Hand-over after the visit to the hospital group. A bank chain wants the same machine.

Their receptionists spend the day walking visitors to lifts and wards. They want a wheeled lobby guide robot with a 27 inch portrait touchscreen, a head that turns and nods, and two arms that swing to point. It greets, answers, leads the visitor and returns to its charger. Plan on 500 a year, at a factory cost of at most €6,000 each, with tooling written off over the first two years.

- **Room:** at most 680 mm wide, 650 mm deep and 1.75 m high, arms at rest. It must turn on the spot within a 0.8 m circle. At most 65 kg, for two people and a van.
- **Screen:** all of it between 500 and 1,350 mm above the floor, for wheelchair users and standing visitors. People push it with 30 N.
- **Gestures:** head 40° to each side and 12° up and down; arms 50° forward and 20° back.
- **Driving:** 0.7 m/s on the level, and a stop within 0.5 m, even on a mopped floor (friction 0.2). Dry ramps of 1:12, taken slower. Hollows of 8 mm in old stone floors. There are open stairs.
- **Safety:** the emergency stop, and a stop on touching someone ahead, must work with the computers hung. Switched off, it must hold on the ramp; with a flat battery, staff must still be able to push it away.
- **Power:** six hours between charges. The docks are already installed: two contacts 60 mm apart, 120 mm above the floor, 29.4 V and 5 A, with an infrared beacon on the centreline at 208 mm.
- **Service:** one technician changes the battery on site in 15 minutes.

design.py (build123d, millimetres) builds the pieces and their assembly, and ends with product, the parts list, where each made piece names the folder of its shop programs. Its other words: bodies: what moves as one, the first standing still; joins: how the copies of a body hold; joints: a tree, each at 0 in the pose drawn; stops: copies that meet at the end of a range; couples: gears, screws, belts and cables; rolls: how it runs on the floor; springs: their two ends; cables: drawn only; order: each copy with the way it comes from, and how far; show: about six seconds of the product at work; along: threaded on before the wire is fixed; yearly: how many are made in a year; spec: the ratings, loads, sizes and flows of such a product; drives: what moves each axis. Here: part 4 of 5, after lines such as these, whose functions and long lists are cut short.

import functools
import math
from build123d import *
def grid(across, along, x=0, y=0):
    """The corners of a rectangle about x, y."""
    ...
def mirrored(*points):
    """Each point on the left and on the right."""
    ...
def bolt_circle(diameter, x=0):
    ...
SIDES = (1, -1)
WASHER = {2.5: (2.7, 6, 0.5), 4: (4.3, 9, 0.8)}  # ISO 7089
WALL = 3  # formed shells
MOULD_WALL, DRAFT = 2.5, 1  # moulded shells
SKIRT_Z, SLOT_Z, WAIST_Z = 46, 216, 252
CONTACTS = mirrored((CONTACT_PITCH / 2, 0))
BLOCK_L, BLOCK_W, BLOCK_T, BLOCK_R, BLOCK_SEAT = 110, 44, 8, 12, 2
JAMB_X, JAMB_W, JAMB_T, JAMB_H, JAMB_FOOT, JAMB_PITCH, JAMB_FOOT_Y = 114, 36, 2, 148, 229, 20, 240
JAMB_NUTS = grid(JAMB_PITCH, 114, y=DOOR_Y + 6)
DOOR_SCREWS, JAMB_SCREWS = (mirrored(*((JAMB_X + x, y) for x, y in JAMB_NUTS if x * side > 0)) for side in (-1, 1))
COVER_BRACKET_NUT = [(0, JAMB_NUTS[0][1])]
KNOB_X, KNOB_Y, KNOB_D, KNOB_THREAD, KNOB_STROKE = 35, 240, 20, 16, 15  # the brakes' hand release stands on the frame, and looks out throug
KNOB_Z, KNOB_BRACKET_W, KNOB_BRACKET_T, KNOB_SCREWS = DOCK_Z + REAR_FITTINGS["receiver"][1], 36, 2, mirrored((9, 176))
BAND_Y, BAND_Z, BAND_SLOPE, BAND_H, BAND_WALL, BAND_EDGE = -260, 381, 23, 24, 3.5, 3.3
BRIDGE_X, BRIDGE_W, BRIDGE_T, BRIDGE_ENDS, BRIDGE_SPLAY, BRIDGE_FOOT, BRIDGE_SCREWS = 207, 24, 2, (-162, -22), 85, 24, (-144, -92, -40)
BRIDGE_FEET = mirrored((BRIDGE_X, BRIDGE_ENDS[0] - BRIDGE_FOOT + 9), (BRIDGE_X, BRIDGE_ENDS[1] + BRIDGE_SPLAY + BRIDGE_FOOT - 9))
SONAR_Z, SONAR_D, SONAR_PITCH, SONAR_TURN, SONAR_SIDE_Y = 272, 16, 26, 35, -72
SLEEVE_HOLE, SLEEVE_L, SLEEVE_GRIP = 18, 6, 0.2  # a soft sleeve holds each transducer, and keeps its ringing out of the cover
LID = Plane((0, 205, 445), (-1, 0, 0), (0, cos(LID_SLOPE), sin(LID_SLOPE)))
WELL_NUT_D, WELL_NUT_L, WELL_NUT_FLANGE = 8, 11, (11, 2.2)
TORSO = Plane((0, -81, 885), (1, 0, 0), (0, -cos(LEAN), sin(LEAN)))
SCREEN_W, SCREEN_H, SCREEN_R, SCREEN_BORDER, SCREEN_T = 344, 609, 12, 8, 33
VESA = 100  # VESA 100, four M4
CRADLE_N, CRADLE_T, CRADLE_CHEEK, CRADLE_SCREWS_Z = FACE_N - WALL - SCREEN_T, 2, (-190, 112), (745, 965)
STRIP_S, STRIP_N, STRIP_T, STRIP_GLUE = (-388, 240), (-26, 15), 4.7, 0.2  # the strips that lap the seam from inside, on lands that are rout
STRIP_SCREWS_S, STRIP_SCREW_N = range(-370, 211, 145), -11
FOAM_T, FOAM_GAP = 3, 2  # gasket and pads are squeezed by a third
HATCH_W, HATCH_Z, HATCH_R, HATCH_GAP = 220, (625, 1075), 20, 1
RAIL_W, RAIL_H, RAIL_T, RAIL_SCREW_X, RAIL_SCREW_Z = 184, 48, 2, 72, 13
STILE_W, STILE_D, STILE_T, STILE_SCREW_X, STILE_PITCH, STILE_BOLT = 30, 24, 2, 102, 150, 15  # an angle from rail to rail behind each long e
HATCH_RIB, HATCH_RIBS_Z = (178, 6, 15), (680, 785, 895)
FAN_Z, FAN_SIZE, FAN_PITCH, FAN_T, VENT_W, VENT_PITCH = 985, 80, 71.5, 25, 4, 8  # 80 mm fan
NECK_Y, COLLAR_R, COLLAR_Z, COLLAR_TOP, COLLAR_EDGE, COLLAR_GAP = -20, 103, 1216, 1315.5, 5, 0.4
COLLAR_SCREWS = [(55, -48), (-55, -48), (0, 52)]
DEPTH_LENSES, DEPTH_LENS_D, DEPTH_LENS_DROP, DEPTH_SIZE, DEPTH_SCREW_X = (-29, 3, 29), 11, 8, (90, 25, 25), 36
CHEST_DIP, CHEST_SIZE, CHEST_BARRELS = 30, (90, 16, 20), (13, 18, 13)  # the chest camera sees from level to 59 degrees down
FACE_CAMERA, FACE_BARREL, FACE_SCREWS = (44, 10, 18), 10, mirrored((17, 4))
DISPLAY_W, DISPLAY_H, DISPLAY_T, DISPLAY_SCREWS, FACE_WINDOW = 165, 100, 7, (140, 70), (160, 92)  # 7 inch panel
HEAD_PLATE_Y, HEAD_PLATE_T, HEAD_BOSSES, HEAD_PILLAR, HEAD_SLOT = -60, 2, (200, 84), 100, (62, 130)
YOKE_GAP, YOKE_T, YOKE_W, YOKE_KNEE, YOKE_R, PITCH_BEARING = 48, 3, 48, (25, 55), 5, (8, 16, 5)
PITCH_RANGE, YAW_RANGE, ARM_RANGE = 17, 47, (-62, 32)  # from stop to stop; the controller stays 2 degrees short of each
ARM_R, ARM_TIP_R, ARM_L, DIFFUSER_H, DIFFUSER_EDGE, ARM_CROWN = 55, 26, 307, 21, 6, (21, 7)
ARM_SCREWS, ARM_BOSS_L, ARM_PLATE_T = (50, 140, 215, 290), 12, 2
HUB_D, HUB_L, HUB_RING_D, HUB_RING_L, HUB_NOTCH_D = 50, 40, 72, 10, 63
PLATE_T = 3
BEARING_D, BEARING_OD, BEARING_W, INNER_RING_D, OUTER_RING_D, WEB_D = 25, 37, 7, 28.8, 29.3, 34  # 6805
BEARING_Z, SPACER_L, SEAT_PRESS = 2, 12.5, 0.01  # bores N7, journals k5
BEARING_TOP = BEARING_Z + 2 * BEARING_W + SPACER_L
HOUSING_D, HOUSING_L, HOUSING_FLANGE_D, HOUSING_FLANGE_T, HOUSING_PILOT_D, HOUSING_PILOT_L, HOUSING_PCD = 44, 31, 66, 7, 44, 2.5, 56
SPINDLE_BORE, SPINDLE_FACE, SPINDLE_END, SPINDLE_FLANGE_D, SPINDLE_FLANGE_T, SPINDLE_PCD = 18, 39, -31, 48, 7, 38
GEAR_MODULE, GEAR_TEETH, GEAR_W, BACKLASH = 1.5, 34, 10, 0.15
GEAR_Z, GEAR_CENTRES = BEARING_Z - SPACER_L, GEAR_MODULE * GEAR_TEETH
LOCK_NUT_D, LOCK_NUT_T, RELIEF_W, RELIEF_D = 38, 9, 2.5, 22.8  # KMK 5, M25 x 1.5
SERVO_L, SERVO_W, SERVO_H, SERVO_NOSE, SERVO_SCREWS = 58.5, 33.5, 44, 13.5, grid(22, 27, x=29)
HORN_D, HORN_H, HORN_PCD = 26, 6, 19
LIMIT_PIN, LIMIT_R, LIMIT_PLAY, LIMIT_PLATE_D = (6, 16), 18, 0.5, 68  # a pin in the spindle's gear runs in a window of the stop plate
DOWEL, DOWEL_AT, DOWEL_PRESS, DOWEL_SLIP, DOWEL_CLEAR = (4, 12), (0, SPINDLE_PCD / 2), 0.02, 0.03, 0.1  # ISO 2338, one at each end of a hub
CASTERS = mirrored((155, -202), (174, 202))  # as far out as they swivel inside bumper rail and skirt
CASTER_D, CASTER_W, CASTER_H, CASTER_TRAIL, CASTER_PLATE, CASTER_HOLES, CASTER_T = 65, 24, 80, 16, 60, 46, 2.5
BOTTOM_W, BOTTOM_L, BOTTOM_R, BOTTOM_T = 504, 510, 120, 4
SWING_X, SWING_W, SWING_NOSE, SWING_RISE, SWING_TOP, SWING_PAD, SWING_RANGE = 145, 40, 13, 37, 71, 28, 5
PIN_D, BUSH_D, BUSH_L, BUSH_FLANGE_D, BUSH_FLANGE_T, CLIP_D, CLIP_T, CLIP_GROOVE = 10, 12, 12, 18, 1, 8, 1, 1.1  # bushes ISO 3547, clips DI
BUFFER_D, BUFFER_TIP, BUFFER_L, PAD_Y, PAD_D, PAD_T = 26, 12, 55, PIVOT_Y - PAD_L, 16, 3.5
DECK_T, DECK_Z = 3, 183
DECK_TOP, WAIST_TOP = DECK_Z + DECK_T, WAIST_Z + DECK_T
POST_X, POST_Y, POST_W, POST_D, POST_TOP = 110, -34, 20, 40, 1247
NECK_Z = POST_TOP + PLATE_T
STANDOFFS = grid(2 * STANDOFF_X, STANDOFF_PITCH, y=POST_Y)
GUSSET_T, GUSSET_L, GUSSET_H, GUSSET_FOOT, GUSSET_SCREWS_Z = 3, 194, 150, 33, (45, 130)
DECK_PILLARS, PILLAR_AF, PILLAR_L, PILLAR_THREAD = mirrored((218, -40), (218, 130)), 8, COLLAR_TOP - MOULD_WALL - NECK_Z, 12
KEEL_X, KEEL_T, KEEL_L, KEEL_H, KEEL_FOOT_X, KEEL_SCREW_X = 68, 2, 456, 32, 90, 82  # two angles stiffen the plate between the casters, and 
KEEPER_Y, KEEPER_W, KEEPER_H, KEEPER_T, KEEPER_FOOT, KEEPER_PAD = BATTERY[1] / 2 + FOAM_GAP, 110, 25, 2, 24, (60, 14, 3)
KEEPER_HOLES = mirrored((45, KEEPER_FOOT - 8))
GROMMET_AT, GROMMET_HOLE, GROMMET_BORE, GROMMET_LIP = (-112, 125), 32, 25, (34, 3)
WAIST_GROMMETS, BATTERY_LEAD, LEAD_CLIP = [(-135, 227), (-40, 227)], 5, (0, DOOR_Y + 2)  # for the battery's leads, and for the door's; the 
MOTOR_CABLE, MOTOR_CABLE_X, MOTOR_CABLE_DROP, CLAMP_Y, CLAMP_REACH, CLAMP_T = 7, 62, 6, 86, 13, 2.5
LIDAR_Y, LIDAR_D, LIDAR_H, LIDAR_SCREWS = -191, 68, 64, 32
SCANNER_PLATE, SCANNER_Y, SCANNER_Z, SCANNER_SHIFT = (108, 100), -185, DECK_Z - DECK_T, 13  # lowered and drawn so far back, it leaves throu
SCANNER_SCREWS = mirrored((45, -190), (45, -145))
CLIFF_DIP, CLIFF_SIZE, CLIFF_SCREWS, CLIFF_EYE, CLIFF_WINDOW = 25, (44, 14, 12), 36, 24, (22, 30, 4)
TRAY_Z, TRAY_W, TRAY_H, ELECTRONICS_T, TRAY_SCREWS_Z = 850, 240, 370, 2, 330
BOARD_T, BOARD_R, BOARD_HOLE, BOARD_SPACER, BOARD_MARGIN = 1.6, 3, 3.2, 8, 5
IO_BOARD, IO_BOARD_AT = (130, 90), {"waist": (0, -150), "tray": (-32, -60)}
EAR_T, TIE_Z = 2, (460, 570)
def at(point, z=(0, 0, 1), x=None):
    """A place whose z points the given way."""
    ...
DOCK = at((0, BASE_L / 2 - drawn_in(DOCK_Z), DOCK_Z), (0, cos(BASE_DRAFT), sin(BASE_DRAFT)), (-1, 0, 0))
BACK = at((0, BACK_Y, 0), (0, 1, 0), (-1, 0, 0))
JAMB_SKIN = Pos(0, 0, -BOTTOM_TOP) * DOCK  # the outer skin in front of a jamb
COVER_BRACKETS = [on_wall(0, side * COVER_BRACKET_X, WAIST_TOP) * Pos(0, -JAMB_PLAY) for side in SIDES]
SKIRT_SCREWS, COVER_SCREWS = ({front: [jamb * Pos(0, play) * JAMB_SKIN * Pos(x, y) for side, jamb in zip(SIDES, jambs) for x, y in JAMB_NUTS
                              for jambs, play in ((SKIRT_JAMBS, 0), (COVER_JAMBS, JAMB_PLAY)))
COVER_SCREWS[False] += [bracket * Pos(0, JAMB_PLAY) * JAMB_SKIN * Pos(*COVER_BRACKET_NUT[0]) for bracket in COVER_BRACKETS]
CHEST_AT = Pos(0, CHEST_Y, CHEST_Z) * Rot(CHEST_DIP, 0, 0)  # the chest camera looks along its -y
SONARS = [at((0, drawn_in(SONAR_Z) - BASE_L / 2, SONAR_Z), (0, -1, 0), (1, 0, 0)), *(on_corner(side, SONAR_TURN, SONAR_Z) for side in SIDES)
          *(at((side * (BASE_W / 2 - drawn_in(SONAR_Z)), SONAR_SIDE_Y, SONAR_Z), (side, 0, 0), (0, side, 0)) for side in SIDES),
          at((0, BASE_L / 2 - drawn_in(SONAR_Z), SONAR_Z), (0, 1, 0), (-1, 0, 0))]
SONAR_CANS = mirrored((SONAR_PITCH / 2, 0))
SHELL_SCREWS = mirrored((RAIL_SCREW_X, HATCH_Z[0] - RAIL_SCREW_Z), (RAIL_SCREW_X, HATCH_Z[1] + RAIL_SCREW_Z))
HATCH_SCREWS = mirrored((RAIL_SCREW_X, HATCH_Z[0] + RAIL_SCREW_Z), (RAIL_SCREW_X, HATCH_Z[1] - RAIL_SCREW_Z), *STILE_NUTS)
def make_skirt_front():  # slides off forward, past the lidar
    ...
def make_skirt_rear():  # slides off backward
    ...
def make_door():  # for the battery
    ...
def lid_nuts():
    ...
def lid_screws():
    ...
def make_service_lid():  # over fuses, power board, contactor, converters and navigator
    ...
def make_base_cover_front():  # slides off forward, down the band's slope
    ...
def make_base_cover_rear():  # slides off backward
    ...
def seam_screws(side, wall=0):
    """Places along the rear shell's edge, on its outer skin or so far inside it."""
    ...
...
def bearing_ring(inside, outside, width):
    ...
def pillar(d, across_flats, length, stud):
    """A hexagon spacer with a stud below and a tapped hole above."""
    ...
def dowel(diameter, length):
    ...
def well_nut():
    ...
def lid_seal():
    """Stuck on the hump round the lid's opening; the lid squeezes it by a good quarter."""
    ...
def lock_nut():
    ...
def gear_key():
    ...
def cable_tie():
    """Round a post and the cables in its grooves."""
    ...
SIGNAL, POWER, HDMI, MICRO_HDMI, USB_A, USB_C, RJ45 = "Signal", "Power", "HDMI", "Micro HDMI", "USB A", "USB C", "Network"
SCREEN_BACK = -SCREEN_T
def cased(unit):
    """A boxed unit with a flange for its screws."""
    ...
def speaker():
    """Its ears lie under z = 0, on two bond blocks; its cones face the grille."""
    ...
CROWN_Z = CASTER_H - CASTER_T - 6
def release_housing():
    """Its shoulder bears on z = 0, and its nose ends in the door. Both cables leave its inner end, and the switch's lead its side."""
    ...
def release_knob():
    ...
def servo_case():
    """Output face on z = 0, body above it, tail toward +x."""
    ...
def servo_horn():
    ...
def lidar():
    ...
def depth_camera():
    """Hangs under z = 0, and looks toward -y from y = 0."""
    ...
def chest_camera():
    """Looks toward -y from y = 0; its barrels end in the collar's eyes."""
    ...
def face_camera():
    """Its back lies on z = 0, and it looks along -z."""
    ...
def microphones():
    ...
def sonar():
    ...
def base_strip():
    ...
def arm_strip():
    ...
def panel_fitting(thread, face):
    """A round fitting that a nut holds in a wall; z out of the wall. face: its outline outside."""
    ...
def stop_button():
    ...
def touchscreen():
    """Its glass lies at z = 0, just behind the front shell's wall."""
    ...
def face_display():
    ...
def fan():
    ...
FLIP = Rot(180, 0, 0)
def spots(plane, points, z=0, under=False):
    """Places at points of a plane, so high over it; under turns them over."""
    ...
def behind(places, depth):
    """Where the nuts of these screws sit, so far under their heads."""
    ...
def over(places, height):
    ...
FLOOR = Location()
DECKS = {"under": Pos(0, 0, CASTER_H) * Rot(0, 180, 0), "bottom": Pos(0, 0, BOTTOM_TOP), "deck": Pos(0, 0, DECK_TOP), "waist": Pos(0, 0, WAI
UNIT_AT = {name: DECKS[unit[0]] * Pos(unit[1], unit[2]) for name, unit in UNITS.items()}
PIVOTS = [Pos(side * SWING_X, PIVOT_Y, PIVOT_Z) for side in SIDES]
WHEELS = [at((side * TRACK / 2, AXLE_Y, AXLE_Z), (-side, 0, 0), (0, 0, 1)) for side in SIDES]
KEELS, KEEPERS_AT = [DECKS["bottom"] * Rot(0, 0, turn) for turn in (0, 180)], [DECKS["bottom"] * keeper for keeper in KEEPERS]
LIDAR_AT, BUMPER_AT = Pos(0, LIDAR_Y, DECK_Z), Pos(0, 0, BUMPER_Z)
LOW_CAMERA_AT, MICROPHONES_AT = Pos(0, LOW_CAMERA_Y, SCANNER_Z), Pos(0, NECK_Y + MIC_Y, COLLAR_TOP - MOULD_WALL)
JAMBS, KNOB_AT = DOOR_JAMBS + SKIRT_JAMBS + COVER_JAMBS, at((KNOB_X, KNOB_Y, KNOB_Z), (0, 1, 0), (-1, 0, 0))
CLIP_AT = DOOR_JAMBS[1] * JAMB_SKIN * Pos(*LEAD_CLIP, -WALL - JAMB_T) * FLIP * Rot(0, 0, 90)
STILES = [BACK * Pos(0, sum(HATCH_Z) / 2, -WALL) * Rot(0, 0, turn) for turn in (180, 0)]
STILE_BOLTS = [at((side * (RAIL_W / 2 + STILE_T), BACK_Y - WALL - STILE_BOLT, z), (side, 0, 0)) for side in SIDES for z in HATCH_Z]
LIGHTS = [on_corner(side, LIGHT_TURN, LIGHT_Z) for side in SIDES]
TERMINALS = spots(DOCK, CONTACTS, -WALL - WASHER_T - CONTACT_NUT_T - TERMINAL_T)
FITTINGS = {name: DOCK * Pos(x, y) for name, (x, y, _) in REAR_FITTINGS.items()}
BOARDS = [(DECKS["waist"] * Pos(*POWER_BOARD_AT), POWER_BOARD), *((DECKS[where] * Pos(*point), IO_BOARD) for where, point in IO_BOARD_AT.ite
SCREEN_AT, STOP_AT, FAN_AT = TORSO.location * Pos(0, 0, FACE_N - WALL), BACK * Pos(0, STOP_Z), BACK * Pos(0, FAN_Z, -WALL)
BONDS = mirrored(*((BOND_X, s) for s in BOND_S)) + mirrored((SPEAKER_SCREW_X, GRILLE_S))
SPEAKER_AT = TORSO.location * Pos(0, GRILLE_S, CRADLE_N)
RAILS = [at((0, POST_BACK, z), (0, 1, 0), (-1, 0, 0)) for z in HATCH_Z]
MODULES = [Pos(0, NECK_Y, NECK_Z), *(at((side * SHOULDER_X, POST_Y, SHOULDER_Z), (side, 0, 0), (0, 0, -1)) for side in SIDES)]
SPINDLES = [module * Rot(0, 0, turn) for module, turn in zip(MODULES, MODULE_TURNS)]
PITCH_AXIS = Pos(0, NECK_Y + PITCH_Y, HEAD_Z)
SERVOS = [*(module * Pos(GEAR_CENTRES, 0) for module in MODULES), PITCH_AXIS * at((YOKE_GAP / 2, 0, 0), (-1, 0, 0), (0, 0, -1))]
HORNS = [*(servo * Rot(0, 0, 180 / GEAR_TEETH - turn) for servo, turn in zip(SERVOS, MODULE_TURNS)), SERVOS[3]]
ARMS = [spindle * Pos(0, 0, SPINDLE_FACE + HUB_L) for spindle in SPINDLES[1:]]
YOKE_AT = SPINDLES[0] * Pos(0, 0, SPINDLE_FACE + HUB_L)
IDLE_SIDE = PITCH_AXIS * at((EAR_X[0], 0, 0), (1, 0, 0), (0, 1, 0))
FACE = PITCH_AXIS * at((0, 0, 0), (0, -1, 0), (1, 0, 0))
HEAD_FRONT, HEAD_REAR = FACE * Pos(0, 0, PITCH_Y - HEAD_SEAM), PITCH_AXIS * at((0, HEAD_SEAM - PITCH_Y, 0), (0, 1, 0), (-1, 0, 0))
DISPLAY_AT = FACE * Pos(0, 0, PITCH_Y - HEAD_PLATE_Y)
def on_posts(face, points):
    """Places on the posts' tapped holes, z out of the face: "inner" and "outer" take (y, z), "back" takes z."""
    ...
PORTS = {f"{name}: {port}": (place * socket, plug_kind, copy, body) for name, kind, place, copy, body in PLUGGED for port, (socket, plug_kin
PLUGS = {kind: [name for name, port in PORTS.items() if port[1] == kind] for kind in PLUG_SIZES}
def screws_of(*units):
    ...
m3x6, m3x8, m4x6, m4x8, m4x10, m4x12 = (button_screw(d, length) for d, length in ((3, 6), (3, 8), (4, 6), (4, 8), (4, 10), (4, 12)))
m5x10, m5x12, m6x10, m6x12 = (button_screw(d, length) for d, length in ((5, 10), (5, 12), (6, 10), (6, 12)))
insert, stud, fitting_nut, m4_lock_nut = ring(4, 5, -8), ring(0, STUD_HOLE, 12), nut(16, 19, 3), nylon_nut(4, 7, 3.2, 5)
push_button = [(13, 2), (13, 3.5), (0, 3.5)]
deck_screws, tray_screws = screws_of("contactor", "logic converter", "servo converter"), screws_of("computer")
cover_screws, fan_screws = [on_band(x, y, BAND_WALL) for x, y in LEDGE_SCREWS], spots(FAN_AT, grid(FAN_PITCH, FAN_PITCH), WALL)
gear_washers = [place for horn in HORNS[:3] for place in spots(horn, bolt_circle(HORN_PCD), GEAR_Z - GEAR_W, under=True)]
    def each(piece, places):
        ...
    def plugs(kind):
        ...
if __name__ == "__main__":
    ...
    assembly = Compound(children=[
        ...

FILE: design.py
        *each(make_keeper_pad(), [keeper * at((0, 0, KEEPER_H - 10), (0, -1, 0), (1, 0, 0)) for keeper in KEEPERS_AT]),  # Keeper pad
        *each(m4x6, [place for keeper in KEEPERS_AT for place in spots(keeper, KEEPER_HOLES, KEEPER_T)]),  # Keeper screw
        *each(make_door_jamb(), JAMBS),  # Door jamb
        *each(clinch_nut(4), [place for jamb in JAMBS for place in spots(jamb * JAMB_SKIN, JAMB_NUTS, -WALL - JAMB_T, under=True)]),  # Jamb nut
        *each(m4x6, spots(DECKS["bottom"], FOOT_SCREWS, JAMB_T)),  # Foot screw
        CLIP_AT * Pos(0, 0, -JAMB_T) * stud,  # Clip stud-1
        CLIP_AT * cable_clamp(BATTERY_LEAD, 2),  # Lead clip-1
        CLIP_AT * Pos(0, 0, CLAMP_T) * m4_lock_nut,  # Clip nut-1
        *each(make_lower_standoff(), spots(DECKS["bottom"], STANDOFFS, KEEL_T)),  # Lower standoff
        *each(cap_screw(6, 16), spots(FLOOR, STANDOFFS, CASTER_H, under=True) + spots(DECKS["waist"], STANDOFFS, GUSSET_T)),  # Standoff screw
        *each(ring(0, 6, -25), spots(DECKS["deck"], STANDOFFS, 11)),  # Standoff stud
        Pos(0, 0, DECK_Z) * make_scanner_deck(),  # Scanner deck-1
        Pos(*GROMMET_AT, DECK_Z) * grommet(DECK_T),  # Deck grommet-1
        *each(make_upper_standoff(), spots(DECKS["deck"], STANDOFFS)),  # Upper standoff
        *each(clinch_nut(4), spots(DECKS["deck"], SCANNER_SCREWS)),  # Scanner nut
        *each(clinch_nut(4), spots(FLOOR, KNOB_NUTS, DECK_Z, under=True)),  # Knob nut
        Pos(KNOB_X, 0, DECK_TOP) * make_knob_bracket(),  # Knob bracket-1
        *each(m4x8, spots(DECKS["deck"], KNOB_NUTS, KNOB_BRACKET_T)),  # Knob screw
        KNOB_AT * release_housing(),  # Release housing-1
        KNOB_AT * release_knob(),  # Release knob-1
        Pos(0, 0, SCANNER_Z) * make_scanner_plate(),  # Scanner plate-1
        *each(m4x10, spots(FLOOR, SCANNER_SCREWS, SCANNER_Z, under=True)),  # Scanner screw
        LIDAR_AT * lidar(),  # Lidar-1
        *each(m3x8, spots(LIDAR_AT, grid(LIDAR_SCREWS, LIDAR_SCREWS), -DECK_T, under=True)),  # Lidar screw
        LOW_CAMERA_AT * depth_camera(),  # Depth camera-1
        *each(m3x8, spots(LOW_CAMERA_AT, mirrored((DEPTH_SCREW_X, DEPTH_SIZE[1] / 2)), DECK_T)),  # Camera screw
        UNIT_AT["contactor"] * cased("contactor"),  # Contactor-1
        UNIT_AT["logic converter"] * cased("logic converter"),  # Logic converter-1
        UNIT_AT["servo converter"] * cased("servo converter"),  # Servo converter-1
        *each(clinch_nut(4), behind(deck_screws, EAR_T + DECK_T)),  # Deck nut
        *each(m4x8, deck_screws),  # Deck screw
        UNIT_AT["inertial sensor"] * cased("inertial sensor"),  # Inertial sensor-1
        *each(m3x6, screws_of("inertial sensor")),  # Inertial screw
        *each(pillar(3, 5.5, BOARD_SPACER, 4), [place for board, size in BOARDS for place in spots(board, board_screws(size))]),  # Board spacer
        BOARDS[0][0] * Pos(0, 0, BOARD_SPACER) * make_power_board(),  # Power board-1
        *each(make_io_board(), [board * Pos(0, 0, BOARD_SPACER) for board, _ in BOARDS[1:]]),  # IO board
        *each(m3x6, [place for board, size in BOARDS for place in spots(board, board_screws(size), BOARD_SPACER + BOARD_T)]),  # Board screw
        *each(make_deck_pillar(), spots(DECKS["deck"], DECK_PILLARS)),  # Deck pillar
        *each(make_pillar(), spots(MODULES[0], COLLAR_SCREWS)),  # Pillar
        *each(m4x10, behind(spots(DECKS["deck"], DECK_PILLARS), DECK_T) + behind(spots(MODULES[0], COLLAR_SCREWS), PLATE_T) + spots(DECKS["waist"], DECK_PILLARS)),  # Pillar screw
        FLOOR * make_skirt_front(),  # Skirt front-1
        FLOOR * make_skirt_rear(),  # Skirt rear-1
        *each(m4x8, SKIRT_SCREWS[True] + SKIRT_SCREWS[False]),  # Skirt screw
        *each(m4x8, spots(DOCK, JAMB_SCREWS)),  # Jamb screw
        *each(make_light_lens(), LIGHTS),  # Light lens
        *each(base_strip(), LIGHTS),  # Base LED strip
        DOCK * make_door(),  # Door-1
        *each(m4x8, spots(DOCK, DOOR_SCREWS)),  # Door screw
        DOCK * make_contact_block(),  # Contact block-1
        *each(make_charging_contact(), spots(DOCK, CONTACTS, BLOCK_T - BLOCK_SEAT)),  # Charging contact
        *each(ring(6.4, 18, WASHER_T), spots(DOCK, CONTACTS, -WALL, under=True)),  # Contact washer
        *each(nut(6, 10, CONTACT_NUT_T), spots(DOCK, CONTACTS, -WALL - WASHER_T, under=True)),  # Contact nut
        *each(ring_terminal(), TERMINALS),  # Ring terminal
        *each(nut(6, 10, 3), behind(TERMINALS, 0)),  # Terminal nut
        FITTINGS["socket"] * panel_fitting(16, [(16, 1.5), (16, 8), (13, 8), (13, 0), (0, 0)]),  # Charge socket-1
        FITTINGS["receiver"] * panel_fitting(16, [(14, 2), (10, 4), (0, 5)]),  # Dock receiver-1
        FITTINGS["switch"] * panel_fitting(16, push_button),  # Main switch-1
        *each(fitting_nut, behind(FITTINGS.values(), WALL) + behind([KNOB_AT], KNOB_BRACKET_T)),  # Fitting nut
        Pos(0, 0, WAIST_Z) * make_waist_deck(),  # Waist deck-1
        *each(grommet(DECK_T), spots(FLOOR, WAIST_GROMMETS, WAIST_Z)),  # Waist grommet
        UNIT_AT["navigator"] * cased("navigator"),  # Navigator-1
        *each(clinch_nut(4), behind(screws_of("navigator"), EAR_T + DECK_T)),  # Navigator nut
        *each(m4x8, screws_of("navigator")),  # Navigator screw
        *each(make_post(), spots(DECKS["waist"], mirrored((POST_X, POST_Y)))),  # Post
        *each(cap_screw(5, 12), spots(FLOOR, POST_PORTS, WAIST_Z, under=True) + spots(FLOOR, POST_PORTS, NECK_Z)),  # Post screw
        *each(make_gusset(), [at((side * (POST_X - POST_W / 2), POST_Y, WAIST_TOP), x=(side, 0, 0)) for side in SIDES]),  # Gusset
        *each(m5x12, over(on_posts("inner", GUSSET_TAPS), GUSSET_T)),  # Gusset screw
        *each(make_cover_bridge(), spots(DECKS["waist"], mirrored((BRIDGE_X, 0)))),  # Cover bridge
        *each(stud, spots(FLOOR, BRIDGE_FEET, WAIST_Z)),  # Bridge stud
        *each(m4_lock_nut, spots(DECKS["waist"], BRIDGE_FEET, BRIDGE_T)),  # Bridge nut
        *each(clinch_nut(4), behind(cover_screws, BAND_WALL + BRIDGE_T)),  # Cover nut
        *each(make_cover_bracket(), COVER_BRACKETS),  # Cover bracket
        *each(clinch_nut(4), [place for bracket in COVER_BRACKETS for place in spots(bracket * JAMB_SKIN, COVER_BRACKET_NUT, -WALL - JAMB_T, under=True)]),  # Bracket nut
        *each(stud, spots(FLOOR, FOOT_STUDS, WAIST_Z)),  # Foot stud
        *each(m4_lock_nut, spots(DECKS["waist"], FOOT_STUDS, JAMB_T)),  # Foot nut
        FLOOR * make_base_cover_front(),  # Base cover front-1
        FLOOR * make_base_cover_rear(),  # Base cover rear-1
        *each(m4x8, COVER_SCREWS[True] + COVER_SCREWS[False]),  # Base screw
        *each(ring(SONAR_D - SLEEVE_GRIP, SLEEVE_HOLE + SLEEVE_GRIP, SLEEVE_L), [place for unit in SONARS for place in spots(unit, SONAR_CANS, -SLEEVE_L - 1)]),  # Sensor sleeve
        FLOOR * lid_seal(),  # Lid seal-1
        *each(sonar(), SONARS),  # Ultrasonic sensor
        *each(well_nut(), lid_nuts()),  # Well nut
        LID.location * make_service_lid(),  # Service lid-1
        *each(button_screw(4, 16), lid_screws()),  # Lid screw
        FLOOR * make_waist_band(),  # Waist band-1
        *each(m4x10, cover_screws),  # Cover screw
        *each(cable_tie(), [at((side * POST_X, POST_Y, z), x=(side, 0, 0)) for side in SIDES for z in TIE_Z]),  # Cable tie
        TORSO.location * make_screen_cradle(),  # Screen cradle-1
        *each(m5x10, over(on_posts("outer", CRADLE_TAPS), CRADLE_T)),  # Cradle screw
        SCREEN_AT * touchscreen(),  # Touchscreen-1
        *each(m4x8, spots(TORSO.location, grid(VESA, VESA), CRADLE_N - CRADLE_T, under=True)),  # Screen screw
        MODULES[0] * make_neck_plate(),  # Neck plate-1
        *each(make_shoulder_bracket(), MODULES[1:]),  # Shoulder bracket
        *each(m5x12, over(on_posts("outer", SHOULDER_TAPS), PLATE_T)),  # Shoulder screw
        *each(make_joint_housing(), MODULES),  # Joint housing
        MODULES[0] * Pos(0, 0, -1.5 * PLATE_T) * make_neck_stop(),  # Neck stop-1
        *each(make_shoulder_stop(), [module * Pos(0, 0, -1.5 * PLATE_T) * turn for module, turn in zip(MODULES[1:], (FLOOR, FLIP))]),  # Shoulder stop
        *each(m4x12, [place for module in MODULES for place in spots(module, bolt_circle(HOUSING_PCD), -2 * PLATE_T, under=True)]),  # Housing screw
        *each(bearing_ring(OUTER_RING_D, BEARING_OD, BEARING_W), [module * Pos(0, 0, z) for module in MODULES for z in (BEARING_TOP - BEARING_W, BEARING_Z)]),  # Bearing outer ring
        *each(bearing_ring(BEARING_D, INNER_RING_D, BEARING_W), [module * Pos(0, 0, z) for module in MODULES for z in (BEARING_TOP - BEARING_W, BEARING_Z)]),  # Bearing inner ring
        *each(make_inner_spacer(), [module * Pos(0, 0, z) for module in MODULES for z in (BEARING_Z + BEARING_W, GEAR_Z)]),  # Inner spacer
        *each(make_spindle(), SPINDLES),  # Spindle
        *each(gear_key(), SPINDLES),  # Gear key
        *each(make_spindle_gear(), [spindle * Pos(0, 0, GEAR_Z) for spindle in SPINDLES]),  # Spindle gear
        *each(dowel(*LIMIT_PIN), [spindle * Pos(-LIMIT_R, 0, -PLATE_T - LIMIT_PLAY - LIMIT_PIN[1]) for spindle in SPINDLES]),  # Stop pin
        *each(lock_nut(), [spindle * Pos(0, 0, GEAR_Z - GEAR_W) for spindle in SPINDLES]),  # Lock nut
        *each(servo_case(), SERVOS[:3]),  # Servo
        *each(servo_horn(), HORNS[:3]),  # Servo horn
        SERVOS[3] * servo_case(),  # Pitch servo-1
        HORNS[3] * servo_horn(),  # Pitch servo horn-1
        *each(cap_screw(2.5, 8), [place for servo in SERVOS for place in spots(servo, SERVO_SCREWS, -PLATE_T, under=True)]),  # Servo screw
        *each(make_servo_gear(), [horn * Pos(0, 0, GEAR_Z) for horn in HORNS[:3]]),  # Servo gear
        *each(ring(*WASHER[2.5]), gear_washers),  # Gear washer
        *each(cap_screw(2.5, 20), over(gear_washers, WASHER[2.5][2])),  # Gear screw
        MODULES[0] * make_camera_bracket(),  # Camera bracket-1
        *each(m3x6, spots(MODULES[0], mirrored((CAMERA_FOOT_X, CAMERA_FOOT_Y)), CAMERA_T)),  # Bracket screw
        FACE_CAMERA_AT * face_camera(),  # Face camera-1
        CHEST_AT * chest_camera(),  # Chest camera-1
        *each(m3x6, spots(CHEST_BACK, mirrored((DEPTH_SCREW_X, 0)), CAMERA_T) + spots(FACE_CAMERA_AT, FACE_SCREWS, CAMERA_T)),  # Chest screw

        COLLAR_AT * make_collar(),  # Collar-1
        MICROPHONES_AT * microphones(),  # Microphone array-1
        *each(m4x8, spots(Pos(0, NECK_Y, COLLAR_TOP), COLLAR_SCREWS)),  # Collar screw
        SPINDLES[0] * Pos(0, 0, SPINDLE_FACE) * make_neck_hub(),  # Neck hub-1
        *each(make_shoulder_hub(), [spindle * Pos(0, 0, SPINDLE_FACE) for spindle in SPINDLES[1:]]),  # Shoulder hub
        *each(dowel(*DOWEL), [spindle * Pos(*DOWEL_AT, SPINDLE_FACE + z - DOWEL[1] / 2) for spindle, length in zip(SPINDLES, (HUB_L - YOKE_T, HUB_L, HUB_L)) for z in (0, length)]),  # Hub dowel
        *each(ring(*WASHER[4]), spots(YOKE_AT, bolt_circle(SPINDLE_PCD), YOKE_T)),  # Hub washer
        *each(make_arm_plate(), over(ARMS, MOULD_WALL)),  # Arm plate
        *each(cap_screw(4, 50), [place for plate, t in zip([YOKE_AT, *ARMS], (YOKE_T + WASHER[4][2], *[MOULD_WALL + ARM_PLATE_T] * 2)) for place in spots(plate, bolt_circle(SPINDLE_PCD), t)]),  # Hub screw
        *each(make_arm_diffuser(), ARMS),  # Arm diffuser
        *each(arm_strip(), [arm * Pos(0, 0, MOULD_WALL) for arm in ARMS]),  # Arm LED strip
        *each(make_arm_cover(), [arm * Pos(0, 0, DIFFUSER_H) for arm in ARMS]),  # Arm cover
        *each(tapping_screw(2.9, 9.5), [arm * Pos(x, 0, top - MOULD_WALL) * FLIP for arm in ARMS for x, top in ARM_BOSSES]),  # Arm screw
        YOKE_AT * Pos(0, 0, -YOKE_T) * make_bearing_cheek(),  # Bearing cheek-1
        YOKE_AT * make_servo_cheek(),  # Servo cheek-1
        IDLE_SIDE * Pos(0, 0, PITCH_BEARING_AT) * ring(13.4, PITCH_BEARING[1], PITCH_BEARING[2], (18, 1)),  # Pitch bearing outer ring-1
        IDLE_SIDE * Pos(0, 0, PITCH_BEARING_AT) * bearing_ring(PITCH_BEARING[0], 10.6, PITCH_BEARING[2]),  # Pitch bearing inner ring-1
        IDLE_SIDE * make_pitch_pin(),  # Pitch pin-1
        IDLE_SIDE * Pos(0, 0, -HEAD_PLATE_T) * FLIP * m4x10,  # Pin screw-1
        FACE * make_head_bracket(),  # Head bracket-1
        *each(cap_screw(2.5, 6), spots(HORNS[3], bolt_circle(HORN_PCD), -HORN_H - HEAD_PLATE_T, under=True)),  # Horn screw
        DISPLAY_AT * face_display(),  # Face display-1
        *each(m3x6, spots(DISPLAY_AT, grid(*DISPLAY_SCREWS), -HEAD_PLATE_T, under=True)),  # Display screw
        HEAD_FRONT * make_head_front(),  # Head front-1
        HEAD_FRONT * make_visor(),  # Visor-1
        *each(insert, spots(HEAD_FRONT, grid(*HEAD_BOSSES), BOSS_Z, under=True)),  # Head insert
        *each(pillar(4, 7, HEAD_PILLAR, 8), spots(DISPLAY_AT, grid(*HEAD_BOSSES), -HEAD_PLATE_T, under=True)),  # Head pillar
        HEAD_REAR * make_head_rear(),  # Head rear-1
        *each(m4x8, spots(HEAD_REAR, grid(*HEAD_BOSSES), WELL_Z + MOULD_WALL)),  # Head screw
        TORSO.location * make_torso_front(),  # Torso front-1
        *each(make_bond_block(), spots(TORSO.location, BONDS, CRADLE_N)),  # Bond block
        *each(insert, spots(TORSO.location, BONDS, CRADLE_N, under=True)),  # Block insert
        *each(m4x8, spots(TORSO.location, BONDS[:4], CRADLE_N - CRADLE_T, under=True)),  # Block screw
        SPEAKER_AT * speaker(),  # Speaker-1
        SPEAKER_AT * Pos(0, 0, SCREEN_T - FOAM_GAP) * make_speaker_gasket(),  # Speaker gasket-1
        *each(m4x8, spots(TORSO.location, BONDS[4:], CRADLE_N - EAR_T, under=True)),  # Speaker screw
        TORSO.location * make_left_seam_strip(),  # Left seam strip-1
        TORSO.location * make_right_seam_strip(),  # Right seam strip-1
        *each(ring(4, 5, -4), [TORSO.location * place for side in SIDES for place in seam_screws(side, WALL + 2 * STRIP_GLUE)]),  # Seam insert
        *each(m4x8, [TORSO.location * place for side in SIDES for place in seam_screws(side)]),  # Seam screw
        TRAY * make_electronics_tray(),  # Electronics tray-1
        *each(clinch_nut(4), behind(tray_screws, EAR_T + ELECTRONICS_T)),  # Unit nut
        *each(clinch_nut(3), behind(screws_of("amplifier"), EAR_T + ELECTRONICS_T) + behind(spots(BOARDS[2][0], board_screws(IO_BOARD)), ELECTRONICS_T)),  # Board nut
        *each(m5x10, over(on_posts("back", TRAY_TAPS), ELECTRONICS_T)),  # Tray screw
        UNIT_AT["computer"] * cased("computer"),  # Computer-1
        UNIT_AT["amplifier"] * cased("amplifier"),  # Amplifier-1
        *each(m4x8, tray_screws),  # Unit screw
        *each(m3x6, screws_of("amplifier")),  # Amplifier screw
        *each(make_rear_rail(), RAILS),  # Rear rail
        *each(clinch_nut(4), [place for z in HATCH_Z for place in spots(BACK, grid(2 * RAIL_SCREW_X, 2 * RAIL_SCREW_Z, y=z), -WALL - RAIL_T, under=True)]),  # Rail nut
        *each(m5x10, over(on_posts("back", HATCH_Z), RAIL_T)),  # Rail screw
        *each(clinch_nut(4), behind(STILE_BOLTS, STILE_T + RAIL_T)),  # Leg nut
        *each(make_hatch_stile(), STILES),  # Hatch stile
        *each(clinch_nut(4), [place for stile in STILES for place in spots(stile, [(STILE_SCREW_X, side * STILE_PITCH / 2) for side in SIDES], -STILE_T, under=True)]),  # Stile nut
        *each(m4x8, STILE_BOLTS),  # Stile screw
        TORSO.location * make_torso_rear(),  # Torso rear-1
        STOP_AT * stop_button(),  # Stop button-1
        STOP_AT * Pos(0, 0, -WALL) * FLIP * nut(22, 27, 4),  # Stop nut-1
        *each(m4x8, spots(BACK, SHELL_SCREWS)),  # Shell screw
        BACK * make_hatch(),  # Hatch-1
        *each(make_hatch_rib(), spots(BACK, [(0, z) for z in HATCH_RIBS_Z], -WALL)),  # Hatch rib
        FAN_AT * fan(),  # Fan-1
        *each(button_screw(4, 35), fan_screws),  # Fan screw
        *each(m4_lock_nut, behind(fan_screws, WALL + FAN_T)),  # Fan nut
        *each(m4x8, spots(BACK, HATCH_SCREWS)),  # Hatch screw
        *plugs(SIGNAL),  # Signal plug
        *plugs(POWER),  # Power plug
        *plugs(HDMI),  # HDMI plug
        *plugs(MICRO_HDMI),  # Micro HDMI plug
        *plugs(USB_A),  # USB A plug
        *plugs(USB_C),  # USB C plug
        *plugs(RJ45),  # Network plug
    ])


# ---------------------------------------------------------------- the product


def copies(name, first, last=None):
    """The copies first to last of a piece; with one number, all up to it."""
    return [f"{name}-{k}" for k in (range(first, last + 1) if last else range(1, first + 1))]


def batch(name, size, k):
    """The k-th set of so many copies."""
    return copies(name, size * (k - 1) + 1, size * k)


def made(folder, material, finish, **more):
    return {"folder": folder, "material": material, "finish": finish, **more}


def bought(name, finish, grams, *threads, **more):
    return {"bought": name, "finish": finish, "grams": grams, **({"threads": [t for some in threads for t in some]} if threads else {}), **more}


def tapped(d, points, z0, z1, male=False, pitch=None):
    return [{"male": male, "d": d, "pitch": pitch or PITCH[d], "from": [x, y, z0], "to": [x, y, z1]} for x, y in points]


def xyz(vector):
    return [round(v, 4) for v in vector]


def way(place, sign=1):
    """The direction of a place's z."""
    return xyz(Plane(place).z_dir * sign)


def plug_of(port):
    kind = PORTS[port][1]
    return f"{kind} plug-{PLUGS[kind].index(port) + 1}"


def plugs_in(*units):
    return [plug_of(port) for port, (_, _, copy, _) in PORTS.items() if copy in units]


def put(what, side=None, travel=30):
    what = [what] if isinstance(what, str) else what
    return {"put": what, "from": list(side), "travel": travel} if side else {"put": what}


def plug_in(*units):
    """Steps that plug these units in, one step for each direction."""
    ways = {}
    for port, (place, _, copy, _) in PORTS.items():
        if copy in units:
            ways.setdefault(tuple(way(place)), []).append(plug_of(port))
    return [put(plugs, side, 14) for side, plugs in ways.items()]


def group(name, *steps):
    return {"group": name, "steps": list(steps)}


TOP, BELOW, FRONT, REAR, LEFT, RIGHT = (0, 0, 1), (0, 0, -1), (0, -1, 0), (0, 1, 0), (1, 0, 0), (-1, 0, 0)
OUT_OF_SCREEN, BEHIND_SCREEN = way(TORSO.location), way(TORSO.location, -1)
ORIGIN = [(0, 0)]
WHITE, STEEL, ALUMINIUM, BLACK = "#f1efe8 paint", "mild steel S235", "aluminium 5052-H32", "black plastic"
SIDE_NAMES, MODULE_NAMES = ("left", "right"), ("neck", "left arm", "right arm")
MODULE_JOINTS = ("head yaw", "left shoulder", "right shoulder")
CASTER_NAMES = ("front left", "rear left", "front right", "rear right")
HUB_MOTOR = "6.5 inch hub motor 24 V 150 W, 5 N m, with solid tyre, Hall sensors, 4096 count encoder and spring-applied 4 N m brake with a hand release"
RELEASE = "twist-lock pull knob M16, 15 mm stroke, with two Bowden cables and a normally closed switch 24 V on a lead"
SERVO = "RS-485 bus servo 12 V, gearbox 273:1, 2.1 N m rated, 12 bit absolute encoder"
PITCH_SERVO = "RS-485 bus servo 12 V, gearbox 64:1, 0.5 N m rated, 1.6 N m stalled, 12 bit absolute encoder"  # too weak to hurt a finger under the chin, and a hand turns it back
CASTER = "swivel caster 65 mm, 16 mm offset, polyurethane, ball race"
# Every machine screw that has no nylon nut is bought with a locking patch, which its name leaves out
SCREWS = {"ISO7380 M3x6": ["Cliff", "Sensor", "Inertial", "Board", "Bracket", "Chest", "Display", "Amplifier"], "ISO7380 M3x8": ["Lidar", "Camera"], "ISO7380 M4x6": ["Clamp", "Keeper", "Foot"],
          "ISO7380 M4x8": ["Bumper", "Deck", "Jamb", "Door", "Navigator", "Screen", "Collar", "Head", "Block", "Speaker", "Unit", "Shell", "Hatch", "Stile", "Knob"],
          "ISO7380 M4x10": ["Keel", "Scanner", "Pillar", "Pin", "Cover"], "ISO7380 M4x12": ["Driver", "Housing"], "ISO7380 M4x16": ["Lid"], "ISO7380 M4x35": ["Fan"],
          "ISO7380 M5x10": ["Strap", "Cradle", "Tray", "Rail"], "ISO7380 M5x12": ["Gusset", "Shoulder"], "ISO7380 M6x10": ["Buffer"], "ISO7380 M6x12": ["Caster"], "ISO4762 M2.5x6": ["Horn"], "ISO4762 M2.5x8": ["Servo"],
          "ISO4762 M2.5x20": ["Gear"], "ISO4762 M4x50": ["Hub"], "ISO4762 M5x12": ["Post"], "ISO4762 M6x16": ["Standoff"], "ISO4762 M6x45": ["Axle"], "TAPPING 2.9x9.5": ["Arm"]}
NUTS = {"CLINCH M3": ["Board"], "CLINCH M4": ["Keel", "Scanner", "Jamb", "Deck", "Navigator", "Cover", "Unit", "Rail", "Leg", "Stile", "Knob", "Bracket"], "CLINCH M5": ["Strap"], "CLINCH M6": ["Caster"],
        "ISO10511 M4": ["Bridge", "Foot", "Clip", "Fan"], "ISO7040 M8": ["Pivot"], "ISO4032 M6": ["Contact"], "ISO4035 M6": ["Terminal"]}
WASHERS = {"ISO7089 M2.5": ["Gear"], "ISO7089 M4": ["Hub"]}
# Each sheet's clinch nuts and studs
CLINCHED = {"Bottom plate-1": copies("Caster nut", 16), "Scanner deck-1": copies("Scanner nut", 4),
            "Waist deck-1": copies("Deck nut", 6) + copies("Navigator nut", 4) + copies("Bridge stud", 4) + copies("Foot stud", 8),
            "Electronics tray-1": copies("Unit nut", 4) + copies("Board nut", 8), "Battery strap-1": ["Strap nut-1", "Strap nut-3"], "Battery strap-2": ["Strap nut-2", "Strap nut-4"],
            **{f"Door jamb-{k}": batch("Jamb nut", 4, k) for k in range(1, 7)},
            **{f"{sheet}-{k}": batch(name, size, k) for k in (1, 2)
               for sheet, name, size in (("Keel", "Keel nut", 4), ("Cover bridge", "Cover nut", 3), ("Cover bracket", "Bracket nut", 1), ("Rear rail", "Rail nut", 4), ("Hatch stile", "Stile nut", 2))}}
STRIPS, HUBS, STOP_PLATES = ("Left seam strip-1", "Right seam strip-1"), ("Neck hub-1", "Shoulder hub-1", "Shoulder hub-2"), ("Neck stop-1", "Shoulder stop-1", "Shoulder stop-2")


def back_threads(points, y):
    return [{"male": False, "d": 3, "pitch": PITCH[3], "from": [x, y, z], "to": [x, y - 7, z]} for x, z in points]


def spacer_threads(d, length, stud):
    return tapped(d, ORIGIN, 0, -stud, male=True) + tapped(d, ORIGIN, length, length - min(2.5 * d, length - 2))


PIECES = {
    "Skirt front": made("skirt_front", "ABS", WHITE), "Skirt rear": made("skirt_rear", "ABS", WHITE),
    "Base cover front": made("base_cover_front", "ABS", WHITE), "Base cover rear": made("base_cover_rear", "ABS", WHITE),
    "Torso front": made("torso_front", "ABS", WHITE), "Torso rear": made("torso_rear", "ABS", WHITE), "Hatch": made("hatch", "ABS", WHITE), "Door": made("door", "ABS", WHITE),
    "Waist band": made("waist_band", "ABS", "#8d8e88 plastic"), "Collar": made("collar", "ABS", WHITE),
    "Head front": made("head_front", "ABS", WHITE), "Head rear": made("head_rear", "ABS", WHITE), "Visor": made("visor", "PC", "#10121c plastic"),
    "Arm diffuser": made("arm_diffuser", "PC", "#8a5cf5 plastic"), "Arm cover": made("arm_cover", "ABS", WHITE), "Light lens": made("light_lens", "PC", "#f4f0ff plastic"),
    "Bond block": made("bond_block", "ABS", "white plastic"), "Service lid": made("service_lid", "ABS", WHITE), "Speaker gasket": made("speaker_gasket", "foam", "black foam"),
    "Left seam strip": made("left_seam_strip", "ABS", "white plastic"), "Right seam strip": made("right_seam_strip", "ABS", "white plastic"),
    "Bottom plate": made("bottom_plate", STEEL, "black paint"), "Scanner deck": made("scanner_deck", ALUMINIUM, "aluminium"), "Waist deck": made("waist_deck", ALUMINIUM, WHITE),
    "Pivot bracket": made("pivot_bracket", STEEL, "black paint"), "Bumper rail": made("bumper_rail", "steel DC01", "black paint"),
    "Keel": made("keel", "steel DC01", "zinc steel"), "Battery strap": made("battery_strap", "steel DC01", "zinc steel"), "Keeper pad": made("keeper_pad", "foam", "black foam"),
    "Cliff bracket": made("cliff_bracket", "steel DC01", "zinc steel"), "Scanner plate": made("scanner_plate", ALUMINIUM, "aluminium"),
    "Neck stop": made("neck_stop", STEEL, "zinc steel"), "Shoulder stop": made("shoulder_stop", STEEL, "zinc steel"),
    "Battery keeper": made("battery_keeper", "steel DC01", "zinc steel"), "Door jamb": made("door_jamb", "steel DC01", "zinc steel"), "Arm plate": made("arm_plate", "steel DC01", "zinc steel"),
    "Gusset": made("gusset", "steel DC01", "zinc steel"), "Cover bridge": made("cover_bridge", "steel DC01", "zinc steel"), "Screen cradle": made("screen_cradle", ALUMINIUM, "aluminium"),
    "Rear rail": made("rear_rail", "steel DC01", "zinc steel"), "Camera bracket": made("camera_bracket", "steel DC01", "zinc steel"),
    "Electronics tray": made("electronics_tray", ALUMINIUM, "aluminium"), "Shoulder bracket": made("shoulder_bracket", ALUMINIUM, "aluminium"),
    "Neck plate": made("neck_plate", ALUMINIUM, "aluminium"), "Head bracket": made("head_bracket", ALUMINIUM, "aluminium"),
    "Servo cheek": made("servo_cheek", ALUMINIUM, "aluminium"), "Bearing cheek": made("bearing_cheek", ALUMINIUM, "aluminium"),
    "Post": made("post", "aluminium 6063-T6", "aluminium"), "Swing arm": made("swing_arm", "aluminium 6061-T6", "aluminium"), "Axle cap": made("axle_cap", "aluminium 6061-T6", "aluminium"),
    "Lower standoff": made("lower_standoff", "free-cutting steel 11SMnPb30", "zinc steel"), "Upper standoff": made("upper_standoff", "free-cutting steel 11SMnPb30", "zinc steel"),
    "Pillar": made("pillar", "free-cutting steel 11SMnPb30", "zinc steel"),
    "Pivot pin": made("pivot_pin", "stainless steel 303", "stainless steel"), "Pitch pin": made("pitch_pin", "stainless steel 303", "stainless steel"),
    "Spring": made("spring", "spring steel", "blackened steel"),
    "Joint housing": made("joint_housing", "aluminium 6061-T6", "aluminium"), "Spindle": made("spindle", "aluminium 6061-T6", "aluminium", threads=tapped(BEARING_D, ORIGIN, SPINDLE_END, THREAD_END - RELIEF_W, male=True)),
    "Inner spacer": made("inner_spacer", "aluminium 6061-T6", "aluminium"),
    "Spindle gear": made("spindle_gear", "free-cutting steel 11SMnPb30", "blackened steel"), "Servo gear": made("servo_gear", "acetal (POM)", BLACK),
    "Shoulder hub": made("shoulder_hub", "aluminium 6061-T6", "#e6e6e2 paint"), "Neck hub": made("neck_hub", "aluminium 6061-T6", "black paint"),
    "Contact block": made("contact_block", "acetal (POM)", BLACK), "Charging contact": made("charging_contact", "brass C360", "nickel", threads=tapped(6, ORIGIN, -CONTACT_STEM, -CONTACT_PLAIN, male=True)),
    "Power board": made("power_board", "FR4", "green"), "IO board": made("io_board", "FR4", "green"),
    "Cover bracket": made("cover_bracket", "steel DC01", "zinc steel"), "Knob bracket": made("knob_bracket", "steel DC01", "zinc steel"),
    "Hatch stile": made("hatch_stile", ALUMINIUM, "aluminium"), "Hatch rib": made("hatch_rib", "ABS", "white plastic"),
    "Deck pillar": made("deck_pillar", "free-cutting steel 11SMnPb30", "zinc steel"),
    "Hub motor stator": bought(HUB_MOTOR, "blackened steel", 1800), "Hub motor rotor": bought(HUB_MOTOR, "aluminium", 1050), "Tyre": bought(HUB_MOTOR, "black rubber", 350),
    "Caster plate": bought(CASTER, "zinc steel", 130), "Caster fork": bought(CASTER, "zinc steel", 80), "Caster wheel": bought(CASTER, "dark grey plastic", 90),
    "Servo": bought(SERVO, BLACK, 150, tapped(2.5, SERVO_SCREWS, 0, 7)), "Servo horn": bought(SERVO, "aluminium", 15, tapped(2.5, bolt_circle(HORN_PCD), -HORN_H, -0.3)),
    "Pitch servo": bought(PITCH_SERVO, BLACK, 140, tapped(2.5, SERVO_SCREWS, 0, 7)), "Pitch servo horn": bought(PITCH_SERVO, "aluminium", 15, tapped(2.5, bolt_circle(HORN_PCD), -HORN_H, -0.3)),
    "Battery": bought("lithium-ion battery pack 24 V 35 Ah with protection board, 40 A fuse at its plus pole, thermistor, RS-485 gauge and pull handle", "#2a62c9 plastic", 6000),
    "Driver": bought("dual hub motor driver 24 V, 15 A rated and 30 A peak each, CAN, with stop input, 10 ms forward limit input and two brake outputs", "blackened steel", 430),
    "Contactor": bought("DC contactor 24 V coil, 50 A", BLACK, 110),
    "Logic converter": bought("DC-DC converter 24 V to 12 V 10 A", "aluminium", 280), "Servo converter": bought("DC-DC converter 24 V to 12 V 15 A", "aluminium", 300),
    "Inertial sensor": bought("inertial sensor, 6 axes, USB 5 V", "#c0281e paint", 20),
    "Navigator": bought("fanless navigation computer 12 V 15 W with CAN", "dark grey paint", 650),
    "Computer": bought("Android interface computer 12 V 10 W with Wi-Fi", "dark grey paint", 380),
    "Amplifier": bought("class D amplifier module 12 V, 2 x 10 W", "aluminium", 50), "Speaker": bought("boxed stereo loudspeaker 4 ohm, 2 x 10 W", BLACK, 340),
    "Touchscreen": bought("27 inch open-frame touchscreen 12 V 28 W, VESA 100", "#14161f plastic", 6000, tapped(4, grid(VESA, VESA), SCREEN_BACK, SCREEN_BACK + 9)),
    "Face display": bought("7 inch display 5 V 2.5 W with driver board", BLACK, 210, tapped(3, grid(*DISPLAY_SCREWS), 0, 5)),
    "Lidar": bought("2D lidar 25 m, 5 V 2.5 W", BLACK, 200, tapped(3, grid(LIDAR_SCREWS, LIDAR_SCREWS), 0, 7)),
    "Depth camera": bought("depth camera, USB 5 V 2 W", BLACK, 75, tapped(3, mirrored((DEPTH_SCREW_X, DEPTH_SIZE[1] / 2)), 0, -7)),
    "Chest camera": bought("stereo depth camera module, 87 x 58 degrees, USB 5 V 2 W", BLACK, 45, back_threads(mirrored((DEPTH_SCREW_X, 0)), CHEST_SIZE[1])),
    "Face camera": bought("face camera 2 megapixel with infrared lens, USB 5 V", BLACK, 35, tapped(3, FACE_SCREWS, 0, -7)),
    "Microphone array": bought("linear array of four microphones, USB 5 V", BLACK, 18),
    "Ultrasonic sensor": bought("ultrasonic ranging module 5 V, two 16 mm transducers", BLACK, 14),
    "Cliff sensor": bought("time-of-flight cliff sensor 5 V, 2 m, 3 degree beam, 100 Hz", BLACK, 10, tapped(3, mirrored((CLIFF_SCREWS / 2, 0)), 0, -7)),
    "Bumper edge": bought("pressure-sensitive safety edge 23 x 17, 2 mm to switch, normally closed, 24 V, EPDM, self-adhesive", "black rubber", 190),
    "Base LED strip": bought("LED strip 12 V 1 W, white, self-adhesive", "white plastic", 6), "Arm LED strip": bought("LED strip 12 V 3 W, violet, self-adhesive", "white plastic", 14),
    "Fan": bought("fan 80 x 25, 12 V 1.5 W", BLACK, 80),
    "Stop button": bought("emergency stop switch 22 mm, latching, two normally closed contacts 24 V 3 A", "#d01818 plastic", 45, tapped(22, ORIGIN, 0, -14, male=True)),
    "Main switch": bought("latching push switch 16 mm, 24 V 3 A", "stainless steel", 14, tapped(16, ORIGIN, 0, -12, male=True)),
    "Release housing": bought(RELEASE, "nickel", 110, tapped(KNOB_THREAD, ORIGIN, 0, -12, male=True)), "Release knob": bought(RELEASE, "#e0b414 plastic", 20),
    "Lid seal": bought("self-adhesive EPDM foam sealing strip 8 x 3, closed cell, joined to a ring", "black foam", 4, material="foam"),
    "Sensor sleeve": bought("silicone sleeve for a 16 mm ultrasonic transducer, 18 mm hole", "white rubber", 0.4, material="silicone"),
    "Lead clip": bought("rubber-lined P-clip for two 5 mm leads, M4", "black rubber", 5),
    "Charge socket": bought("charging socket GX16, three poles, 30 V 7 A", "nickel", 16, tapped(16, ORIGIN, 0, -12, male=True)),
    "Dock receiver": bought("infrared docking receiver M16, 5 V", BLACK, 10, tapped(16, ORIGIN, 0, -12, male=True)),
    "Fitting nut": bought("panel nut M16 x 1", "nickel", 3, tapped(16, ORIGIN, 0, 3)), "Stop nut": bought("panel nut M22 x 1.5", BLACK, 2, tapped(22, ORIGIN, 0, 4)),
    "Signal plug": bought("keyed crimp plug, 2 to 8 poles, 10 A", "white plastic", 1), "Power plug": bought("keyed power plug, 40 A, with signal pins for a motor", "#e0b414 plastic", 5),
    "HDMI plug": bought("HDMI type A plug, moulded on its lead", BLACK, 8), "Micro HDMI plug": bought("HDMI type D plug, moulded on its lead", BLACK, 3),
    "USB A plug": bought("USB type A plug, moulded on its lead", BLACK, 6), "USB C plug": bought("USB type C plug, moulded on its lead", BLACK, 3), "Network plug": bought("RJ45 plug, moulded on its lead", BLACK, 4),
    "Bearing outer ring": {"bought": "BEARING 6805"}, "Bearing inner ring": {"bought": "BEARING 6805"},
    "Pitch bearing outer ring": bought("flanged ball bearing F688-2RS", "steel", 3), "Pitch bearing inner ring": bought("flanged ball bearing F688-2RS", "steel", 1.5),
    "Pivot bush": bought("flanged wrapped bush ISO 3547 10 x 12 x 12, PTFE on bronze", "bronze", 4),
    "Lock nut": bought("self-locking bearing nut KMK 5, M25 x 1.5", "steel", 36, tapped(BEARING_D, ORIGIN, 0, -LOCK_NUT_T)),
    "Contact washer": bought("large washer ISO 7093 M6", "brass", 3), "Cable tie": bought("cable tie 4.8 x 200, nylon", BLACK, 1, material="PA6", flexible=True),
    "Gear key": bought("parallel key DIN 6885 A 3 x 3 x 8", "steel", 0.5),
    "Well nut": bought("rubber well nut M4 with brass thread, for an 8 mm hole", "black rubber", 2, tapped(4, ORIGIN, WELL_NUT_FLANGE[1], -WELL_NUT_L), material="rubber"),
    "Buffer": bought("conical rubber buffer 26 x 55, tapped M6", "black rubber", 25, tapped(6, ORIGIN, 0, -9), material="rubber"),
    "Board spacer": bought("hexagon spacer M3 x 8, male and female", "brass", 1.5, spacer_threads(3, BOARD_SPACER, 4)),
    "Ring terminal": bought("crimp ring terminal M6, 1.5 mm2", "brass", 1), "Cable clamp": bought("rubber-lined P-clip 7 mm, M4", "black rubber", 4),
    **{name: bought(f"rubber grommet for a {GROMMET_HOLE} mm hole in {t} mm plate", "black rubber", 4, material="rubber") for name, t in (("Grommet", BOTTOM_T), ("Deck grommet", DECK_T), ("Waist grommet", DECK_T))},
    "Head pillar": bought("aluminium hexagon spacer M4 x 100, male and female", "aluminium", 11, spacer_threads(4, HEAD_PILLAR, 8)),
    "Droop pad": {"bought": f"FOOT {PAD_D}x{PAD_T}"}, "Pivot clip": {"bought": f"DIN6799 {CLIP_D}"}, "Pivot bolt": {"bought": "ISO4762 M8x20"},
    **{f"{use} stud": {"bought": "STUD M4x12"} for use in ("Bridge", "Foot", "Clip")}, "Standoff stud": {"bought": "ROD M6x25"}, "Head insert": {"bought": "INSERT M4x8"}, "Block insert": {"bought": "INSERT M4x8"},
    "Seam insert": {"bought": "INSERT M4x4"}, **{f"{use} screw": {"bought": "ISO7380 M4x8", "finish": WHITE} for use in ("Seam", "Skirt", "Base")},
    "Stop pin": {"bought": "ISO2338 {}x{}".format(*LIMIT_PIN)}, "Hub dowel": {"bought": "ISO2338 {}x{}".format(*DOWEL)},
    **{f"{use} {kind}": {"bought": size} for kind, sizes in (("screw", SCREWS), ("nut", NUTS), ("washer", WASHERS)) for size, uses in sizes.items() for use in uses},
}

BODIES = {"frame": ["Bottom plate-1"], "knob": ["Release knob-1"]}
for k, name in enumerate(SIDE_NAMES, 1):
    BODIES[f"{name} swing"] = [f"Swing arm-{k}", f"Hub motor stator-{k}", f"Axle cap-{k}", *batch("Axle screw", 4, k), *batch("Pivot bush", 2, k)]
    BODIES[f"{name} wheel"] = [f"Hub motor rotor-{k}", f"Tyre-{k}"]
for k, name in enumerate(CASTER_NAMES, 1):
    BODIES[f"{name} fork"], BODIES[f"{name} caster"] = [f"Caster fork-{k}"], [f"Caster wheel-{k}"]
for k, name in enumerate(MODULE_NAMES, 1):
    BODIES[name] = [f"Spindle-{k}", f"Gear key-{k}", f"Spindle gear-{k}", f"Lock nut-{k}", *batch("Bearing inner ring", 2, k), *batch("Inner spacer", 2, k),
                    f"Stop pin-{k}", *batch("Hub dowel", 2, k), *batch("Hub screw", 4, k)]
    BODIES[f"{name} pinion"] = [f"Servo horn-{k}", f"Servo gear-{k}", *batch("Gear washer", 4, k), *batch("Gear screw", 4, k)]
for k, name in enumerate(MODULE_NAMES[1:], 1):
    BODIES[name] += [f"Shoulder hub-{k}", f"Arm diffuser-{k}", f"Arm plate-{k}", f"Arm LED strip-{k}", f"Arm cover-{k}", *batch("Arm screw", len(ARM_SCREWS), k), *plugs_in(f"Arm LED strip-{k}")]
BODIES["neck"] += ["Neck hub-1", "Servo cheek-1", "Bearing cheek-1", "Pitch servo-1", "Pitch bearing outer ring-1", *copies("Hub washer", 4), *batch("Servo screw", 4, 4), *plugs_in("Pitch servo-1")]
BODIES["head"] = ["Head bracket-1", "Pitch servo horn-1", "Pitch pin-1", "Pin screw-1", "Pitch bearing inner ring-1", "Face display-1", "Head front-1", "Head rear-1", "Visor-1", *plugs_in("Face display-1"),
                  *(copy for name in ("Horn screw", "Display screw", "Head insert", "Head pillar", "Head screw") for copy in copies(name, 4))]

JOINS = [*([f"Pivot bush-{k}", f"Swing arm-{(k + 1) // 2}", "press"] for k in range(1, 5)),
         *([f"Bearing outer ring-{k}", f"Joint housing-{(k + 1) // 2}", "press"] for k in range(1, 7)),
         *([f"Bearing inner ring-{k}", f"Spindle-{(k + 1) // 2}", "press"] for k in range(1, 7)),
         ["Pitch bearing outer ring-1", "Bearing cheek-1", "press"], ["Pitch bearing inner ring-1", "Pitch pin-1", "press"],
         *([copy, sheet, "press"] for sheet, clinched in CLINCHED.items() for copy in clinched),
         ["Clip stud-1", "Door jamb-2", "press"], *([copy, "Scanner deck-1", "press"] for copy in copies("Knob nut", 2)), *([f"Leg nut-{k}", f"Rear rail-{2 - k % 2}", "press"] for k in range(1, 5)),
         # Edge, visor, microphones, pads, gasket, seal, lenses and LED strips stick by adhesive tape; blocks, ribs and seam strips are glued; the inserts are melted in
         ["Bumper edge-1", "Bumper rail-1", "glue"], ["Visor-1", "Head front-1", "glue"], ["Microphone array-1", "Collar-1", "glue"], ["Speaker gasket-1", "Speaker-1", "glue"],
         ["Lid seal-1", "Base cover rear-1", "glue"], *([copy, "Hatch-1", "glue"] for copy in copies("Hatch rib", 3)),
         *(join for k in (1, 2) for join in ([f"Droop pad-{k}", "Bottom plate-1", "glue"], [f"Keeper pad-{k}", f"Battery keeper-{k}", "glue"], [f"Light lens-{k}", "Skirt front-1", "glue"],
                                             [f"Base LED strip-{k}", "Skirt front-1", "glue"], [f"Arm LED strip-{k}", f"Arm diffuser-{k}", "glue"])),
         *(join for k in range(1, 7) for join in ([f"Bond block-{k}", "Torso front-1", "glue"], [f"Block insert-{k}", f"Bond block-{k}", "press"])),
         *([copy, "Head front-1", "press"] for copy in copies("Head insert", 4)), *([copy, "Base cover rear-1", "press"] for copy in copies("Well nut", 8)),
         *([strip, "Torso front-1", "glue"] for strip in STRIPS), *([copy, strip, "press"] for k, strip in enumerate(STRIPS, 1) for copy in batch("Seam insert", len(STRIP_SCREWS_S), k)),
         *([f"Stop pin-{k}", f"Spindle gear-{k}", "press"] for k in (1, 2, 3)), *([copy, hub, "press"] for k, hub in enumerate(HUBS, 1) for copy in batch("Hub dowel", 2, k)),
         *([f"Cable tie-{k}", f"Post-{(k + 1) // 2}", "tie"] for k in range(1, 5)),
         *([sleeve, other, "press"] for k in range(1, 7) for sleeve in batch("Sensor sleeve", 2, k) for other in (f"Ultrasonic sensor-{k}", "Base cover front-1" if k < 4 else "Base cover rear-1")),
         # A plug is held by its latch and its contacts, and comes out by hand
         *([plug_of(port), copy, "press"] for port, (_, _, copy, _) in PORTS.items())]


def hinge(name, on, moves, place, axis, **more):
    return {"name": name, "type": "hinge", "on": on, "moves": moves, "at": xyz(place.position), "axis": list(axis), **more}

JOINTS = [*(hinge(f"{name} suspension", "frame", f"{name} swing", pivot, RIGHT, range=[-SWING_RANGE, SWING_RANGE]) for name, pivot in zip(SIDE_NAMES, PIVOTS)),
          *(hinge(f"{name} wheel", f"{name} swing", f"{name} wheel", wheel, LEFT) for name, wheel in zip(SIDE_NAMES, WHEELS)),
          *(hinge(f"{name} swivel", "frame", f"{name} fork", Pos(x, y, CROWN_Z), TOP) for name, (x, y) in zip(CASTER_NAMES, CASTERS)),
          *(hinge(f"{name} caster", f"{name} fork", f"{name} caster", Pos(x, y + CASTER_TRAIL, CASTER_D / 2), LEFT) for name, (x, y) in zip(CASTER_NAMES, CASTERS)),
          hinge("head yaw", "frame", "neck", MODULES[0], TOP, range=[-YAW_RANGE, YAW_RANGE]),
          hinge("head pitch", "neck", "head", PITCH_AXIS, LEFT, range=[-PITCH_RANGE, PITCH_RANGE]),
          *(hinge(f"{name} shoulder", "frame", f"{name} arm", module, LEFT, range=list(ARM_RANGE)) for name, module in zip(SIDE_NAMES, MODULES[1:])),
          *(hinge(f"{name} pinion", "frame", f"{name} pinion", servo, axis) for name, servo, axis in zip(MODULE_NAMES, SERVOS, (TOP, LEFT, LEFT))),
          {"name": "brake release", "type": "slide", "on": "frame", "moves": "knob", "at": xyz(KNOB_AT.position), "axis": list(REAR), "range": [0, KNOB_STROKE], "holds_by": ["Release housing-1", "Release knob-1"]}]


def suspension_steps(k):
    """The arm's nose goes down through its window, and back under the plate."""
    return [group(f"swing {k}", put(f"Swing arm-{k}"), put(f"Pivot bush-{2 * k - 1}", RIGHT), put(f"Pivot bush-{2 * k}", LEFT)), {"put": [f"@swing {k}"], "path": [[0, -36, 0], [0, 0, 70]]},
            put(f"Pivot bracket-{k}", BELOW, 55), put(batch("Pivot bolt", 2, k), BELOW), put(batch("Pivot nut", 2, k), TOP), put(f"Pivot pin-{k}", (LEFT, RIGHT)[k - 1], 60), put(batch("Pivot clip", 2, k), BELOW, 20),
            put([f"Hub motor stator-{k}", f"Hub motor rotor-{k}", f"Tyre-{k}"], BELOW, 100), put(f"Axle cap-{k}", BELOW), put(batch("Axle screw", 4, k), BELOW, 50)]
